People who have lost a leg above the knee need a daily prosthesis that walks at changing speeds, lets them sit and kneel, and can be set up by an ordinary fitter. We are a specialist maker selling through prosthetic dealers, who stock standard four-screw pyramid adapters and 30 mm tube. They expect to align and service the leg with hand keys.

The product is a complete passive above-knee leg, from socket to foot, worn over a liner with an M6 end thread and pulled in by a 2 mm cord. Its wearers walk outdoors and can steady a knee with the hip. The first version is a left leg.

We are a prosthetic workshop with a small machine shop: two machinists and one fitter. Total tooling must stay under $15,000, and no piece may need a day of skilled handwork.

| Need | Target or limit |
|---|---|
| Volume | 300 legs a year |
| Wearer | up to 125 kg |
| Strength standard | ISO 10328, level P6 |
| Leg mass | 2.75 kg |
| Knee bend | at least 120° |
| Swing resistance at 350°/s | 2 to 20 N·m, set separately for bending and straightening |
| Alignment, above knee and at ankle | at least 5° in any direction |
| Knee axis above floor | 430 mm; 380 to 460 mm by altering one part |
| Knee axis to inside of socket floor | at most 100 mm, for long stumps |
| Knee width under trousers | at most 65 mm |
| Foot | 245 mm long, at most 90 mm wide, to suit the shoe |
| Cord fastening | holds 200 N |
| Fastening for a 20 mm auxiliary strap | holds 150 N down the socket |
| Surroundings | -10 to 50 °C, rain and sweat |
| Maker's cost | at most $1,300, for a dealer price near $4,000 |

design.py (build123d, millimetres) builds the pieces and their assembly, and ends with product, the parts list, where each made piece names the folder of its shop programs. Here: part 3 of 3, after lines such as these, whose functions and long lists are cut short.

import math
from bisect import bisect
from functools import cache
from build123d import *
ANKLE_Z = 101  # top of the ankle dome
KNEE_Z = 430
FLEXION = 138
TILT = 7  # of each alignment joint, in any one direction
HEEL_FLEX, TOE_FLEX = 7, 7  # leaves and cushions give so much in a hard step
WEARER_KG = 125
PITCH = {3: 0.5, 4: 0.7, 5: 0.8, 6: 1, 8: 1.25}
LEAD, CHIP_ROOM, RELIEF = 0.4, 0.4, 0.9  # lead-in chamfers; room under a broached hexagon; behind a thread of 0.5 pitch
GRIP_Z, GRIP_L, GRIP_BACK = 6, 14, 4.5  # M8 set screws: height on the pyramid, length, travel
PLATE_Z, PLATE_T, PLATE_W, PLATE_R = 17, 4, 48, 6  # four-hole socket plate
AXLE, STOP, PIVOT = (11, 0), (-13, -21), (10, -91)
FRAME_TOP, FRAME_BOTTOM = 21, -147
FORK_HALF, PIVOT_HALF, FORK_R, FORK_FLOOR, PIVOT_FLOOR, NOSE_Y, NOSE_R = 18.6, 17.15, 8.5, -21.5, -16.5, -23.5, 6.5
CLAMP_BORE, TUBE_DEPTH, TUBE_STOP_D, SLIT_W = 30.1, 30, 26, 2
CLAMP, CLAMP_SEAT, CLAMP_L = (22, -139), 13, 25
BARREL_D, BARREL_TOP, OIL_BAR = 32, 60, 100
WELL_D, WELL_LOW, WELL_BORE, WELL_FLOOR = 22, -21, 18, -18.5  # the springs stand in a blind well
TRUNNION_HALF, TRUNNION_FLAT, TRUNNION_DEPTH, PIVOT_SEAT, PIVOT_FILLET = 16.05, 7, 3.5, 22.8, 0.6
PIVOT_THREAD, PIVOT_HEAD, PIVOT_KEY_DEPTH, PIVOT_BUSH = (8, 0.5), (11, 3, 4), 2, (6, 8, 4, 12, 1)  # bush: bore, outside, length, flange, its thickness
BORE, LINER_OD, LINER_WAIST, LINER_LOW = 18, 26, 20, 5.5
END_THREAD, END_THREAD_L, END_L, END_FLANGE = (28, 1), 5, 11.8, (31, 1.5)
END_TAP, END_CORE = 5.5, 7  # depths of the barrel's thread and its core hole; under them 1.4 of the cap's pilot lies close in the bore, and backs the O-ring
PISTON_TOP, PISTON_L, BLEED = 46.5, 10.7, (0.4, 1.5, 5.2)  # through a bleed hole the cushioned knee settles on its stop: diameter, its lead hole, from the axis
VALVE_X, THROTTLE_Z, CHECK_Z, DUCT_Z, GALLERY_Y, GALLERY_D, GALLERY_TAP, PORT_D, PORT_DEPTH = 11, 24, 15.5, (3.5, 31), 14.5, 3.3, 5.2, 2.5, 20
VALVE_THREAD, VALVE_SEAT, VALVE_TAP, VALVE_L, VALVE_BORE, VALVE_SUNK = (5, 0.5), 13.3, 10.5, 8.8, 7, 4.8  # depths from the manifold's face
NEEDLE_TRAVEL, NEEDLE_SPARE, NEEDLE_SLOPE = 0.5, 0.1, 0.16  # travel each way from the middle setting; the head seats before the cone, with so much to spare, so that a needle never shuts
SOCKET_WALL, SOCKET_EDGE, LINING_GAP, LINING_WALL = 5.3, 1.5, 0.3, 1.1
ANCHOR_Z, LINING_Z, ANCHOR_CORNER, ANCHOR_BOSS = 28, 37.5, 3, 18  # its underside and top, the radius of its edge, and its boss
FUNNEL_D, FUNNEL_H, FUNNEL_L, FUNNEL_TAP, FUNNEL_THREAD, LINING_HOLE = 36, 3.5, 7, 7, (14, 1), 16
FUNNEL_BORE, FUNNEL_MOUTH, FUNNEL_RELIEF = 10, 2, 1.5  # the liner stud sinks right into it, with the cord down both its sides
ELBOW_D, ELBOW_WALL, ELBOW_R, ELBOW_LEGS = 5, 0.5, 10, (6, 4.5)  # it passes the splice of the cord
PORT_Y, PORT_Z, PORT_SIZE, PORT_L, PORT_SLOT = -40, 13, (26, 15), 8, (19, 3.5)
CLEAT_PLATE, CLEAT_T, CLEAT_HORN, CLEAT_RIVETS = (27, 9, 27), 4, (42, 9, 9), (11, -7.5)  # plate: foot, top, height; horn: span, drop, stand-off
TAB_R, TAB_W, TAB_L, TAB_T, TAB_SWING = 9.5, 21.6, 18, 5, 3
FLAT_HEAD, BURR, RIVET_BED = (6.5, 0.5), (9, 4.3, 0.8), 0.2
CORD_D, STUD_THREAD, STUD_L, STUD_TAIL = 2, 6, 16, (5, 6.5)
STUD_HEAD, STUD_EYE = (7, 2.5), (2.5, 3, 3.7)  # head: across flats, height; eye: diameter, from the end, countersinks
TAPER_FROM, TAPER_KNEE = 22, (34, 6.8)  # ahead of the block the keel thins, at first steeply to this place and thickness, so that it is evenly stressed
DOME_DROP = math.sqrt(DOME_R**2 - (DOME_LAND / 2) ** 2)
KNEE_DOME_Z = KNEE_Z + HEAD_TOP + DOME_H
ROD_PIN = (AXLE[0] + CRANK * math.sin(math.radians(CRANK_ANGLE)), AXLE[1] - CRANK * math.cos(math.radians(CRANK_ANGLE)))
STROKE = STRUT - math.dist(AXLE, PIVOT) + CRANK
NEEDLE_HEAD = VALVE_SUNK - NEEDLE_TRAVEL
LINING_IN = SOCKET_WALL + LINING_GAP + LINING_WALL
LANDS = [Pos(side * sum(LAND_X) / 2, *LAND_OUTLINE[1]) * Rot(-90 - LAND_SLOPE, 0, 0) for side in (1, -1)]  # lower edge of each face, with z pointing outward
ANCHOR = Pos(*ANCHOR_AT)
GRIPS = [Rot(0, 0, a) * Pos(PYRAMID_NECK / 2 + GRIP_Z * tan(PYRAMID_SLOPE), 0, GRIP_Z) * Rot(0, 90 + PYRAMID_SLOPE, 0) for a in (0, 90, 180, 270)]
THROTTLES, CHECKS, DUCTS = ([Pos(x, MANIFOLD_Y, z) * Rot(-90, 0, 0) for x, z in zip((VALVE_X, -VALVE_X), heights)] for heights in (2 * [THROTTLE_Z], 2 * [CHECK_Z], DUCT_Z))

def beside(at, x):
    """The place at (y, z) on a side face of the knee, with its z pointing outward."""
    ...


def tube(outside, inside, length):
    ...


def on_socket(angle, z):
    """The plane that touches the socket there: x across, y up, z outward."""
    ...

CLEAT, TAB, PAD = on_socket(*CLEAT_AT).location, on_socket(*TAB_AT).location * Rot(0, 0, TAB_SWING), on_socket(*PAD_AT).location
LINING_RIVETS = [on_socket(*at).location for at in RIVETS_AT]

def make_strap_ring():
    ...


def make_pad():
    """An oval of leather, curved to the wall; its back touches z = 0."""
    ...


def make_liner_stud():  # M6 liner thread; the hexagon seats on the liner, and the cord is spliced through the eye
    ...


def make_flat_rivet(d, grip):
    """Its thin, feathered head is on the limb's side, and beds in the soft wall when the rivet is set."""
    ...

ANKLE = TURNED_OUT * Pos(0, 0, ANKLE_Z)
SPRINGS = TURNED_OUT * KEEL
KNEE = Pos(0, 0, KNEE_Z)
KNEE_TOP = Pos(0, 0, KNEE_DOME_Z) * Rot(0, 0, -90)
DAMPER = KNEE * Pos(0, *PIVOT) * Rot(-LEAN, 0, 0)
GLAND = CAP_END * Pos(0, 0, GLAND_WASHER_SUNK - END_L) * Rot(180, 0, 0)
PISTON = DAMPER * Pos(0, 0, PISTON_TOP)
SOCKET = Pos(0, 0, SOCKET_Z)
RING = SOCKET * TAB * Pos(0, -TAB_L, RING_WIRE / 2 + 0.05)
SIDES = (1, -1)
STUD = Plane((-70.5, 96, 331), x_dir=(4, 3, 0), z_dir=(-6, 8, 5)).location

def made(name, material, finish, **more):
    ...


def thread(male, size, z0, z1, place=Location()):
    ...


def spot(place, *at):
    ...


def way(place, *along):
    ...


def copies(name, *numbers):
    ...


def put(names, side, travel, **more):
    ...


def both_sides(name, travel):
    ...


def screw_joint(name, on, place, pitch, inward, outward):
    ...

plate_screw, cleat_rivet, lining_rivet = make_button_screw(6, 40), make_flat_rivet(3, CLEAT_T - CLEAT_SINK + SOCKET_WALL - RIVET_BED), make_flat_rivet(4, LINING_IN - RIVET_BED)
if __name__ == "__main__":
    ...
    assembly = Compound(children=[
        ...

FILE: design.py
        RING * make_strap_ring(),  # Strap ring-1
        SOCKET * TAB * Pos(0, 0, TAB_T) * tube(*BURR),  # Tab burr-1
        SOCKET * TAB * Pos(0, 0, TAB_T + BURR[2]) * make_flat_rivet(4, TAB_T + BURR[2] + SOCKET_WALL - RIVET_BED),  # Tab rivet-1
        *[SOCKET * place * Pos(0, 0, -RIVET_BED) * lining_rivet for place in LINING_RIVETS],  # Socket rivet
        SOCKET * PAD * Pos(0, 0, -LINING_IN) * make_pad(),  # Pad-1
        SOCKET * STUD * make_liner_stud(),  # Liner stud-1
    ])

    ALLOY, SILVER, STEEL, BROWN = "aluminium 7075-T6", "aluminium", "stainless steel", "#6b4534"
    GRIP_NAMES = [f"{joint} screw {side}" for joint in ("ankle", "socket") for side in ("front", "outer", "rear", "inner")]
    GRIP_PLACES = [place * grip for place in (ANKLE, KNEE_TOP) for grip in GRIPS]
    BACKED_OFF = 360 * GRIP_BACK / PITCH[8]
    ABOVE, BELOW, STRUT_UP, STRUT_DOWN, VALVE_SIDE = [0, 0, 1], [0, 0, -1], way(DAMPER), way(GLAND), way(DAMPER, 0, 1, 0)
    O_RING = {"material": "rubber NBR", "finish": "black rubber"}
    LINED = {"material": "mild steel strip with sintered bronze and PTFE lining", "finish": "tin-plated steel"}
    THREADLOCKED = [(copies("Block bolt"), "Ankle block-1"), (["Pyramid bolt-1"], "Pyramid-1"), (copies("Axle screw"), "Knee axle-1"), (copies("Stop screw"), "Stop pin-1"),
                    (copies("Pivot screw"), "Knee frame-1"), (["Piston screw-1"], "Piston rod-1"), (copies("Plate screw", 1, 2, 3, 4), "Bottom piece-1"),
                    (copies("Keeper screw") + ["Cylinder cap-1"], "Cylinder-1")]  # medium strength, which a key undoes
    product = {
        "name": "Above-knee prosthetic leg",
        "yearly": 300,
        "pieces": {
            **made("Outer socket", "PP", BROWN + " plastic"),
            **made("Socket base", "PA12", BROWN + " paint"),
            **made("Inner socket", "LDPE", "black plastic", flexible=True),
            **made("Land face", ALLOY, SILVER),
            **made("Port", "PA12", "#d8d2c8 plastic"),
            **made("Cleat", "PA12", "white plastic"),
            **made("Ring tab", "PA12", "black plastic"),
            **made("Strap ring", "stainless steel 304", STEEL),
            **made("Pad", "leather", "#9a6448 plastic"),
            **made("Bottom piece", ALLOY, SILVER, threads=[thread(False, FUNNEL_THREAD, LINING_Z, LINING_Z - FUNNEL_TAP)]),
            **made("Floor sleeve", ALLOY, SILVER),
            **made("Funnel", ALLOY, SILVER, threads=[thread(True, FUNNEL_THREAD, -FUNNEL_RELIEF, -FUNNEL_L)]),
            **made("Elbow", "stainless steel 304", STEEL),
            **made("Liner stud", "stainless steel 304", STEEL),
            **made("Socket receiver", "stainless steel 420", STEEL),
            **made("Pyramid", "stainless steel 420", STEEL),
            **made("Ankle receiver", "stainless steel 420", STEEL),
            **made("Pylon", ALLOY, STEEL),
            **made("Knee frame", ALLOY, SILVER, threads=[thread(False, PIVOT_THREAD, 0, PIVOT_HALF - PIVOT_SEAT, beside(PIVOT, s * PIVOT_SEAT)) for s in SIDES]),
            **made("Front cover", "PA12", "#16205a paint"),
            **made("Knee head", ALLOY, SILVER),
            **made("Knee axle", "case-hardening steel 16MnCr5", "nickel"),
            **made("Axle cap", ALLOY, SILVER),
            **made("Stop pin", "stainless steel 303", STEEL),
            **made("Rod pin", "stainless steel 420", STEEL),
            **made("Extension bumper", "TPU", "black rubber"),
            **made("Flexion bumper", "rubber NBR", "grey rubber"),
            **made("Pivot screw", "stainless steel 420", STEEL, threads=[thread(True, PIVOT_THREAD, -RELIEF, PIVOT_HALF + 0.1 - PIVOT_SEAT)]),
            **made("Cylinder", ALLOY, SILVER, threads=[thread(False, END_THREAD, BARREL_TOP, BARREL_TOP - END_TAP),
                                                       *[thread(False, VALVE_THREAD, -VALVE_SUNK, -VALVE_TAP, place) for place in THROTTLES + CHECKS]]),
            **made("Liner", ALLOY, SILVER),
            **made("Compensator", "foam", "black rubber"),
            **made("Cylinder cap", ALLOY, SILVER, threads=[thread(True, END_THREAD, -1.5, -END_THREAD_L)]),
            **made("Piston", ALLOY, SILVER),
            **made("Piston rod", "alloy steel 42CrMo4", "chrome"),
            **made("Throttle needle", "brass C360", "brass", threads=[thread(True, VALVE_THREAD, -NEEDLE_HEAD - RELIEF, NEEDLE_TRAVEL - VALVE_L)]),
            **made("Check plug", "brass C360", "brass", threads=[thread(True, VALVE_THREAD, -VALVE_SUNK - RELIEF, -VALVE_L)]),
            **made("Extension spring", "spring steel", "spring steel"),
            **made("Inner spring", "spring steel", "spring steel"),
            **made("Relief spring", "spring steel", "spring steel"),
            **made("Check spring", "stainless steel 304", STEEL),
            **made("Ankle block", "titanium grade 5", "titanium"),
            **made("Keel", "spring steel", "zinc steel"),
            **made("Heel spring", "alloy steel 42CrMo4", "zinc steel"),
            **made("Heel clamp", "alloy steel 42CrMo4", "zinc steel"),
            **made("Heel cushion", "rubber NR", "grey rubber"),
            **made("Toe cushion", "rubber NR", "grey rubber"),
            **made("Foot shell", "rubber", BROWN + " plastic"),
            "Sock": {"bought": "knitted polyethylene foot sock, size 25", "material": "fabric", "finish": "black fabric", "grams": 15},
            "Block bolt": {"bought": "ISO4762 M6x25 12.9"},  # tightened to 15 N m
            "Dowel": {"bought": "ISO2338 3x8"},
            "Pyramid bolt": {"bought": "ISO4762 M8x45 12.9"},  # tightened to 35 N m
            "Alignment screw": {"bought": "ISO4026 M8x14 45H", "finish": "zinc steel"},  # tightened to 15 N m
            "Clamp screw": {"bought": "ISO4762 M6x25 10.9", "finish": "zinc steel"},  # tightened to 12 N m
            "Cover insert": {"bought": "INSERT M3x4"},
            "Cover screw": {"bought": "ISO7380 M3x5"},
            "Keeper screw": {"bought": "ISO7380 M3x5"},
            "Needle keeper": {"bought": "large washer ISO7093 M3, 9 x 0.8", "material": "mild steel", "finish": "zinc steel", "grams": 0.35},
            "Stop screw": {"bought": "ISO7380 M5x8", "finish": STEEL},
            "Axle screw": {"bought": "ISO10642 M4x10", "finish": STEEL},
            "Piston screw": {"bought": "ISO4762 M4x16 12.9"},  # tightened to 2.2 N m
            "Gallery plug": {"bought": "ISO4026 M4x4"},
            "Plate screw": {"bought": "ISO7380 M6x40"},
            "Check ball": {"bought": "BALL 3.5"},
            "Relief ball": {"bought": "BALL 3.5"},
            "Refill ball": {"bought": "BALL 2"},
            "Relief plug": {"bought": "ISO4026 M5x5"},  # set to the opening pressure on the bench
            "Cleat rivet": {"bought": "flat-head aluminium rivet 3 x 10, head 6.5", "material": "aluminium", "finish": SILVER, "grams": 0.25, "set": True},
            "Tab rivet": {"bought": "flat-head copper rivet 4 x 15, head 6.5", "material": "copper", "finish": "copper", "grams": 1.8, "set": True},
            "Tab burr": {"bought": "copper rivet burr 4.3 x 9 x 0.8", "material": "copper", "finish": "copper", "grams": 0.35},
            "Socket rivet": {"bought": "flat-head copper rivet 4 x 10, head 6.5", "material": "copper", "finish": "copper", "grams": 1.3, "set": True},
            "Knee bush": {"bought": "flanged composite bush 12 x 14 x 12, flange 20", **LINED, "grams": 4.88},
            "Pivot bush": {"bought": "flanged composite bush 6 x 8 x 4, flange 12", **LINED, "grams": 1.13},
            "Eye bush": {"bought": "wrapped composite bush 6 x 8 x 6", **LINED, "grams": 0.99},
            "Rod bush": {"bought": "sintered bronze bush 6 x 10 x 6", "material": "sintered bronze SINT-A50, oil-soaked", "finish": "bronze", "grams": 1.99},
            "Guide ring": {"bought": "PTFE guide strip for a 2.5 groove, 1.55 thick, cut for an 18 bore", "material": "PTFE", "finish": "white plastic", "grams": 0.41, "flexible": True},
            "End seal": {"bought": "ORING 23.5x1.5", **O_RING},
            "Rod seal": {"bought": "hydraulic rod seal 6 x 12 x 4, polyurethane u-cup, 400 bar", "material": "polyurethane rubber", "finish": "blue rubber", "grams": 0.33},
            "Gland washer": {"bought": "penny washer M6, 20 x 1.5", "material": "mild steel", "finish": "bright steel", "grams": 3.3},
            "Piston seal": {"bought": "ORING 14x2", **O_RING},
            "Valve seal": {"bought": "ORING 5.5x1", **O_RING},
        },
        "bodies": {
            "foot": ["Keel-1"],
            "ankle": ["Ankle block-1", "Heel spring-1", "Heel cushion-1", "Heel clamp-1", *copies("Block bolt")],
            "pylon": ["Pylon-1", "Ankle receiver-1"],
            "shin": ["Knee frame-1", "Front cover-1", "Stop pin-1", "Extension bumper-1", "Knee axle-1",
                     *[c for name in ("Cover insert", "Cover screw", "Stop screw", "Flexion bumper", "Axle cap", "Axle screw", "Pivot screw") for c in copies(name)]],
            "head": ["Knee head-1", *copies("Knee bush"), "Pyramid-1", "Dowel-1", "Pyramid bolt-1", "Rod pin-1"],
            "cylinder": ["Cylinder-1", "Liner-1", "Compensator-1", "Cylinder cap-1", "End seal-1", "Rod bush-1", "Rod seal-1", "Gland washer-1", "Extension spring-1", "Inner spring-1",
                         "Relief ball-1", "Relief spring-1", "Relief plug-1", *copies("Refill ball"), *copies("Valve seal", 3, 4), *copies("Gallery plug", 1, 2, 3, 4),
                         *[c for name in ("Pivot bush", "Check plug", "Check ball", "Check spring", "Needle keeper", "Keeper screw") for c in copies(name)]],
            "piston": ["Piston-1", "Piston seal-1", "Guide ring-1", "Piston screw-1", "Piston rod-1", "Eye bush-1"],
            "socket": ["Socket receiver-1", "Socket base-1", "Outer socket-1", "Inner socket-1", "Bottom piece-1", *copies("Plate screw", 1, 2, 3, 4), *copies("Floor sleeve", 1, 2, 3, 4),
                       *copies("Land face"), "Elbow-1", "Funnel-1", "Port-1", "Cleat-1", *copies("Cleat rivet"), "Ring tab-1", "Tab burr-1", "Tab rivet-1", *copies("Socket rivet"), "Pad-1", "Liner stud-1"],
            "strap ring": ["Strap ring-1"],
            "clamp screw": ["Clamp screw-1"],
            "flexion throttle": ["Throttle needle-1", "Valve seal-1"],
            "extension throttle": ["Throttle needle-2", "Valve seal-2"],
            **{name: [f"Alignment screw-{k}"] for k, name in enumerate(GRIP_NAMES, 1)},
        },
        "joints": [
            # The foot has no pivot: keel and heel spring bend along their length, and the cushions give
            {"name": "foot flex", "type": "hinge", "on": "foot", "moves": "ankle", "at": spot(SPRINGS, TAPER_KNEE[0], 0, TAPER_KNEE[1] / 2), "axis": way(SPRINGS, 0, 1, 0),
             "range": [-HEEL_FLEX, TOE_FLEX], "flexes": "Keel-1"},
            # With its four screws backed off, a receiver only rests on its dome: it tilts, or lifts off the pyramid.
            {"name": "ankle alignment", "type": "ball", "on": "ankle", "moves": "pylon", "at": [0, 0, ANKLE_Z - DOME_DROP], "axis": ABOVE,
             "range": {"tilt": [-TILT, TILT], "lean": [-TILT, TILT], "turn": [-1, 1]}, "after": dict.fromkeys(GRIP_NAMES[:4], BACKED_OFF), "holds_by": ["Alignment screw-1", "Ankle block-1"], "lifts_off": True},
            {"name": "toe-out", "type": "hinge", "on": "pylon", "moves": "shin", "at": [0, 0, KNEE_Z + FRAME_BOTTOM + TUBE_DEPTH / 2], "axis": ABOVE,
             "after": {"clamp screw": 360}, "holds_by": ["Knee frame-1", "Pylon-1"]},
            # The knee swings freely: the thigh drives it, and weight in front of the axle keeps it on its stop. The springs straighten it, or past dead centre bend it for sitting.
            {"name": "knee", "type": "hinge", "on": "shin", "moves": "head", "at": spot(KNEE, 0, *AXLE), "axis": [-1, 0, 0], "range": [0, FLEXION], "holds_by": "load"},
            {"name": "cylinder swing", "type": "hinge", "on": "shin", "moves": "cylinder", "at": spot(DAMPER), "axis": [1, 0, 0], "range": [-1, 19]},
            {"name": "piston", "type": "slide", "on": "cylinder", "moves": "piston", "at": spot(PISTON), "axis": STRUT_DOWN, "range": [0, STROKE + 0.1]},
            {"name": "socket alignment", "type": "ball", "on": "head", "moves": "socket", "at": [0, 0, KNEE_DOME_Z - DOME_DROP], "axis": ABOVE,
             "range": {"tilt": [-TILT, TILT], "lean": [-TILT, TILT], "turn": [-1, 1]}, "after": dict.fromkeys(GRIP_NAMES[4:], BACKED_OFF), "holds_by": ["Alignment screw-5", "Pyramid-1"], "lifts_off": True},
            {"name": "strap ring", "type": "hinge", "on": "socket", "moves": "strap ring", "at": spot(RING), "axis": way(RING, -1, 0, 0), "range": [0, 150], "slack": True},
            screw_joint("clamp screw", "shin", KNEE * beside(CLAMP, CLAMP_SEAT), PITCH[6], 0, 1),
            *[screw_joint(name, "cylinder", DAMPER * place, VALVE_THREAD[1], NEEDLE_TRAVEL, NEEDLE_TRAVEL) for name, place in zip(("flexion throttle", "extension throttle"), THROTTLES)],
            *[screw_joint(name, "pylon" if k < 4 else "socket", place, PITCH[8], 0, GRIP_BACK) for k, (name, place) in enumerate(zip(GRIP_NAMES, GRIP_PLACES))],
        ],
        "drives": [],
        "bends": [["Sock-1", c] for c in copies("Alignment screw", 1, 2, 3, 4) + ["Ankle receiver-1", "Pylon-1", "Ankle block-1", "Heel spring-1"]]
        + [["Extension bumper-1", "Knee head-1"]]
        + [["Foot shell-1", "Heel spring-1"], ["Heel cushion-1", "Sock-1"], ["Heel cushion-1", "Foot shell-1"]],  # the heel squeezes its cushion, and the soft shell follows its tip
        "loops": [{"between": ["piston", "head"], "at": spot(KNEE, 0, *ROD_PIN), "axis": [1, 0, 0]}],
        "stops": [{"joint": "knee", "at": 0, "between": ["Knee head-1", "Extension bumper-1"]}, {"joint": "knee", "at": FLEXION, "between": ["Knee head-1", "Knee frame-1"]},
                  *[{"joint": name, "at": at, "between": [f"Throttle needle-{k}", stop]} for k, name in enumerate(("flexion throttle", "extension throttle"), 1)
                    for at, stop in ((360, f"Needle keeper-{k}"), (-360, "Cylinder-1"))]],
        "springs": [{"copy": c, "from": ["cylinder", spot(DAMPER, 0, 0, WELL_FLOOR)], "to": ["piston", spot(PISTON, 0, 0, -PISTON_L)]} for c in ("Extension spring-1", "Inner spring-1")],
        "joins": [
            ["Dowel-1", "Knee head-1", "press"], ["Rod pin-1", "Knee head-1", "press"],
            ["Ankle receiver-1", "Pylon-1", "press"],  # with retaining compound
            *[[c, "Socket base-1", "glue"] for c in ["Port-1", *copies("Land face"), *copies("Floor sleeve", 1, 2, 3, 4)]],
            ["Elbow-1", "Bottom piece-1", "glue"], ["Compensator-1", "Liner-1", "glue"],
            ["Pad-1", "Inner socket-1", "glue"],  # contact cement; the polyethylene is roughened, flame-treated and given a polyolefin primer
            *[[c, socket, "stake"] for c in copies("Socket rivet") for socket in ("Inner socket-1", "Outer socket-1")],
            *[[c, held, "stake"] for c in copies("Cleat rivet") for held in ("Cleat-1", "Outer socket-1")],
            ["Tab rivet-1", "Tab burr-1", "stake"], ["Tab rivet-1", "Ring tab-1", "stake"], ["Tab rivet-1", "Outer socket-1", "stake"], ["Front cover-1", "Knee frame-1", "snap"],
            ["Sock-1", "Foot shell-1", "snap"],
            ["Heel cushion-1", "Heel spring-1", "glue"], ["Toe cushion-1", "Keel-1", "glue"],
            ["Liner-1", "Cylinder-1", "press"], ["Rod bush-1", "Cylinder cap-1", "press"], ["Eye bush-1", "Piston rod-1", "press"],
            *[[c, "Knee head-1", "press"] for c in copies("Knee bush")],
            *[[c, "Cylinder-1", "press"] for c in copies("Pivot bush")],
            *[[c, "Front cover-1", "press"] for c in copies("Cover insert")],  # knurled, and melted in with a hot tip
            *[[c, "Knee frame-1", "glue"] for c in copies("Flexion bumper")],
            *[[c, "Cylinder-1", "glue"] for c in copies("Gallery plug", 1, 2, 3, 4) + ["Relief plug-1"]],  # thread sealant
            *[[c, nut, "glue"] for screws, nut in THREADLOCKED for c in screws],
        ],
        # The leg is passive: no supply, motor, sensor or board. Its only line is the lanyard, from the liner stud through funnel, elbow and port to the cleat.
        "cables": [{"d": CORD_D, "finish": "#8c8470 plastic", "through": [["socket", spot(SOCKET * place, *at), way(place, *along)] for place, at, along in [
            (STUD, (-1.1, 0, -8), (-0.2, 0, 1)),
            (STUD, (-4, 0, 0.5), (-0.2, 0, 1)),
            (STUD, (0, 0, STUD_EYE[1]), (1, 0, 0)),
            (STUD, (4, 0, 0.5), (-0.2, 0, -1)),
            (STUD, (0.9, 0, -8), (-0.2, 0, -1)),
            (Location(), (-48, 60, 319), (0.5, -0.85, -0.2)),
            (Location(), (4, -6, 298), (0.6, -0.5, -0.6)),
            (Location(), (8, -8, 160), (-0.1, 0.1, -1)),
            (ANCHOR, (0, 0, LINING_Z + 10), BELOW),
            (ANCHOR, (0, 0, PORT_Z + ELBOW_R), BELOW),
            (ANCHOR, (0, -ELBOW_R, PORT_Z), (0, -1, 0)),
            (ANCHOR, (0, -PLATE_W / 2, PORT_Z), (0, -1, 0)),
            (Location(), (-6, PORT_Y, PORT_Z), (-0.2, -1, 0.1)),
            (Location(), (-8, PORT_Y - 4.5, PORT_Z + 7), (-0.45, -0.3, 1)),
            *[(on_socket(a, z).location, (0, 0, off), (drift, 1, 0)) for a, z, off, drift in ((256, 45, 2, -0.2), (250, 70, 1.4, -0.15), (247, 95, 1.4, -0.1), (245, 125, 1.4, -0.07), (244, 155, 2, -0.04))],
            (CLEAT, (0, CLEAT_RIVETS[1] - 12, CLEAT_T + 2), (0, 1, 0)),
            (CLEAT, (0, CLEAT_RIVETS[1] - 5, CLEAT_T + 2.2), (0, 1, 0.1)),
            (CLEAT, (0, CLEAT_RIVETS[0] - 3, CLEAT_T + 1.2), (0, 1, -0.2)),
        ]]}],
        "order": [
            {"put": ["Keel-1"]},
            put("Ankle block-1", way(SPRINGS), 30), put("Heel spring-1", way(SPRINGS, 0, 0, -1), 20), put("Heel clamp-1", way(SPRINGS, 0, 1, 0), 45),
            put(copies("Block bolt"), way(SPRINGS, 0, 0, -1), 80),
            put(["Heel cushion-1", "Toe cushion-1"], BELOW, 20),
            {"put": ["Sock-1"], "in_place": "opened"}, {"put": ["Foot shell-1"], "in_place": "opened"},  # both are stretched on, toe first, the shell with a shoehorn
            {"group": "pylon", "steps": [{"put": ["Ankle receiver-1"]}, put("Pylon-1", ABOVE, 30)]},
            put("@pylon", ABOVE, 30), *[put(f"Alignment screw-{k + 1}", way(GRIP_PLACES[k]), 20) for k in range(4)],
            {"group": "piston", "steps": [{"put": ["Piston-1"]}, put("Piston seal-1", STRUT_DOWN, 6), put("Guide ring-1", STRUT_UP, 8)]},
            {"group": "cap", "steps": [{"put": ["Cylinder cap-1"]}, put("Rod bush-1", STRUT_UP, 10), put("End seal-1", STRUT_DOWN, 6), put("Rod seal-1", STRUT_DOWN, 10)]},
            {"group": "rod", "steps": [{"put": ["Piston rod-1"]}, put("Eye bush-1", [1, 0, 0], 12), put("@cap", STRUT_DOWN, 25), put("Gland washer-1", STRUT_DOWN, 10),
                                       put("@piston", STRUT_DOWN, 10), put("Piston screw-1", STRUT_DOWN, 25)]},
            {"group": "liner", "steps": [{"put": ["Liner-1"]}, put("Compensator-1", way(DAMPER, 0, -1, 0), 25)]},
            *[{"group": f"valve {k}", "steps": [{"put": [c]}, put(f"Valve seal-{k}", VALVE_SIDE, 5)]} for k, c in enumerate(copies("Throttle needle") + copies("Check plug"), 1)],
            {"group": "damper", "steps": [
                {"put": ["Cylinder-1"]}, put("@liner", STRUT_UP, 60), *both_sides("Pivot bush", 8), put(copies("Gallery plug", 3, 4), VALVE_SIDE, 12),
                *[put(c, [-1, 0, 0], 30) for c in ("Relief ball-1", "Relief spring-1", "Relief plug-1")],
                put(copies("Refill ball"), STRUT_UP, 20), put("Extension spring-1", STRUT_UP, 85), put("Inner spring-1", STRUT_UP, 85), put("@rod", STRUT_UP, 35),
                put(copies("Check ball"), VALVE_SIDE, 15), put(copies("Check spring"), VALVE_SIDE, 15), *[put(f"@valve {k}", VALVE_SIDE, 18) for k in (1, 2, 3, 4)],
                put(copies("Needle keeper"), VALVE_SIDE, 5), put(copies("Keeper screw"), VALVE_SIDE, 10), put("Gallery plug-1", STRUT_DOWN, 20), put("Gallery plug-2", STRUT_UP, 30)]},
            {"group": "head", "steps": [
                {"put": ["Knee head-1"]}, *both_sides("Knee bush", 15),
                put("Dowel-1", ABOVE, 15), put("Pyramid-1", ABOVE, 15), put("Pyramid bolt-1", BELOW, 60),
                put("@damper", [0, 1, 0], 30), put("Rod pin-1", [1, 0, 0], 30)]},
            {"group": "cover", "steps": [{"put": ["Front cover-1"]}, put(copies("Cover insert"), [0, 1, 0], 10)]},
            {"group": "knee", "steps": [
                {"put": ["Knee frame-1"]}, *both_sides("Flexion bumper", 10), put("@cover", [0, -1, 0], 15), put(copies("Cover screw"), [0, 1, 0], 70),
                put("Extension bumper-1", [0, 1, 0], 50), put("Stop pin-1", [1, 0, 0], 55), *both_sides("Stop screw", 15),
                put("@head", [0, 1, 0], 70), put("Knee axle-1", [1, 0, 0], 55),
                *both_sides("Axle cap", 10), *both_sides("Axle screw", 15), *both_sides("Pivot screw", 15)]},
            put("@knee", ABOVE, 40), put("Clamp screw-1", [1, 0, 0], 40),
            {"group": "base", "steps": [{"put": ["Socket base-1"]}, put(copies("Land face"), way(LANDS[0]), 15), put("Port-1", [0, -1, 0], 15), put(copies("Floor sleeve", 1, 2, 3, 4), ABOVE, 30)]},
            {"group": "lining", "steps": [{"put": ["Inner socket-1"]}, put("Pad-1", way(PAD, 0, 1, -0.4), 200)]},

            {"group": "socket", "steps": [
                {"put": ["Outer socket-1"]}, put("Cleat-1", way(CLEAT), 15), put(copies("Cleat rivet"), way(CLEAT, 0, 0, -1), 15),
                put("Strap ring-1", way(TAB), 15), put("Ring tab-1", way(TAB), 15), put("Tab burr-1", way(TAB), 15), put("Tab rivet-1", way(TAB, 0, 0, -1), 15),
                put("Bottom piece-1", ABOVE, 400), put("Elbow-1", BELOW, 15), put("@base", BELOW, 30),
                put("Socket receiver-1", BELOW, 15), put(copies("Plate screw", 1, 2, 3, 4), BELOW, 50),
                put("@lining", ABOVE, 400), put("Funnel-1", ABOVE, 400),
                *[put(c, way(place, 0, 0, -1), 15) for c, place in zip(copies("Socket rivet"), LINING_RIVETS)], put("Liner stud-1", ABOVE, 80)]},
            put("@socket", ABOVE, 30), *[put(f"Alignment screw-{k + 1}", way(GRIP_PLACES[k]), 20) for k in range(4, 8)],
        ],
        "show": [{"move": move, "seconds": seconds} for move, seconds in (
            ({"foot flex": -HEEL_FLEX}, 0.3), ({"foot flex": TOE_FLEX}, 0.5), ({"foot flex": 0, "knee": 60}, 0.6), ({"knee": 0}, 0.6), ({"knee": FLEXION}, 1.3), ({"knee": 0}, 1.2),
            ({"clamp screw": 360, **dict.fromkeys(GRIP_NAMES, BACKED_OFF)}, 0.3),
            ({"ankle alignment.tilt": 5, "socket alignment.tilt": -5, "toe-out": 15}, 0.6),
            ({"ankle alignment.tilt": 0, "socket alignment.tilt": 0, "toe-out": 0, "ankle alignment.lean": 4, "socket alignment.lean": -4}, 0.6),
            ({"ankle alignment.lean": 0, "socket alignment.lean": 0}, 0.5),
            (dict.fromkeys(["clamp screw", *GRIP_NAMES], 0), 0.3))],
        "carries": [{"on": ["Inner socket-1"], "newtons": round(9.81 * WEARER_KG)}],
        "stands": False,  # it is worn: the thigh holds it upright
        "spec": {
            "grams": 2750,
            "mates": [["Liner stud-1", "M6"]],
            "flows": [{"of": "oil", "bar": OIL_BAR, "in": spot(PISTON, 0, 0, -2 * PISTON_L), "out": spot(DAMPER, 0, (LINER_WAIST + LINER_OD) / 4, THROTTLE_Z), "open": {"flexion throttle": 360}}],
            "loads": [{"in": "Cylinder-1", "bar": OIL_BAR}, {"on": "Cleat-1", "newtons": 200, "way": way(CLEAT, 0, -1, 0)}, {"on": "Strap ring-1", "newtons": 150, "way": way(TAB, 0, -1, 0)}],
        },
    }
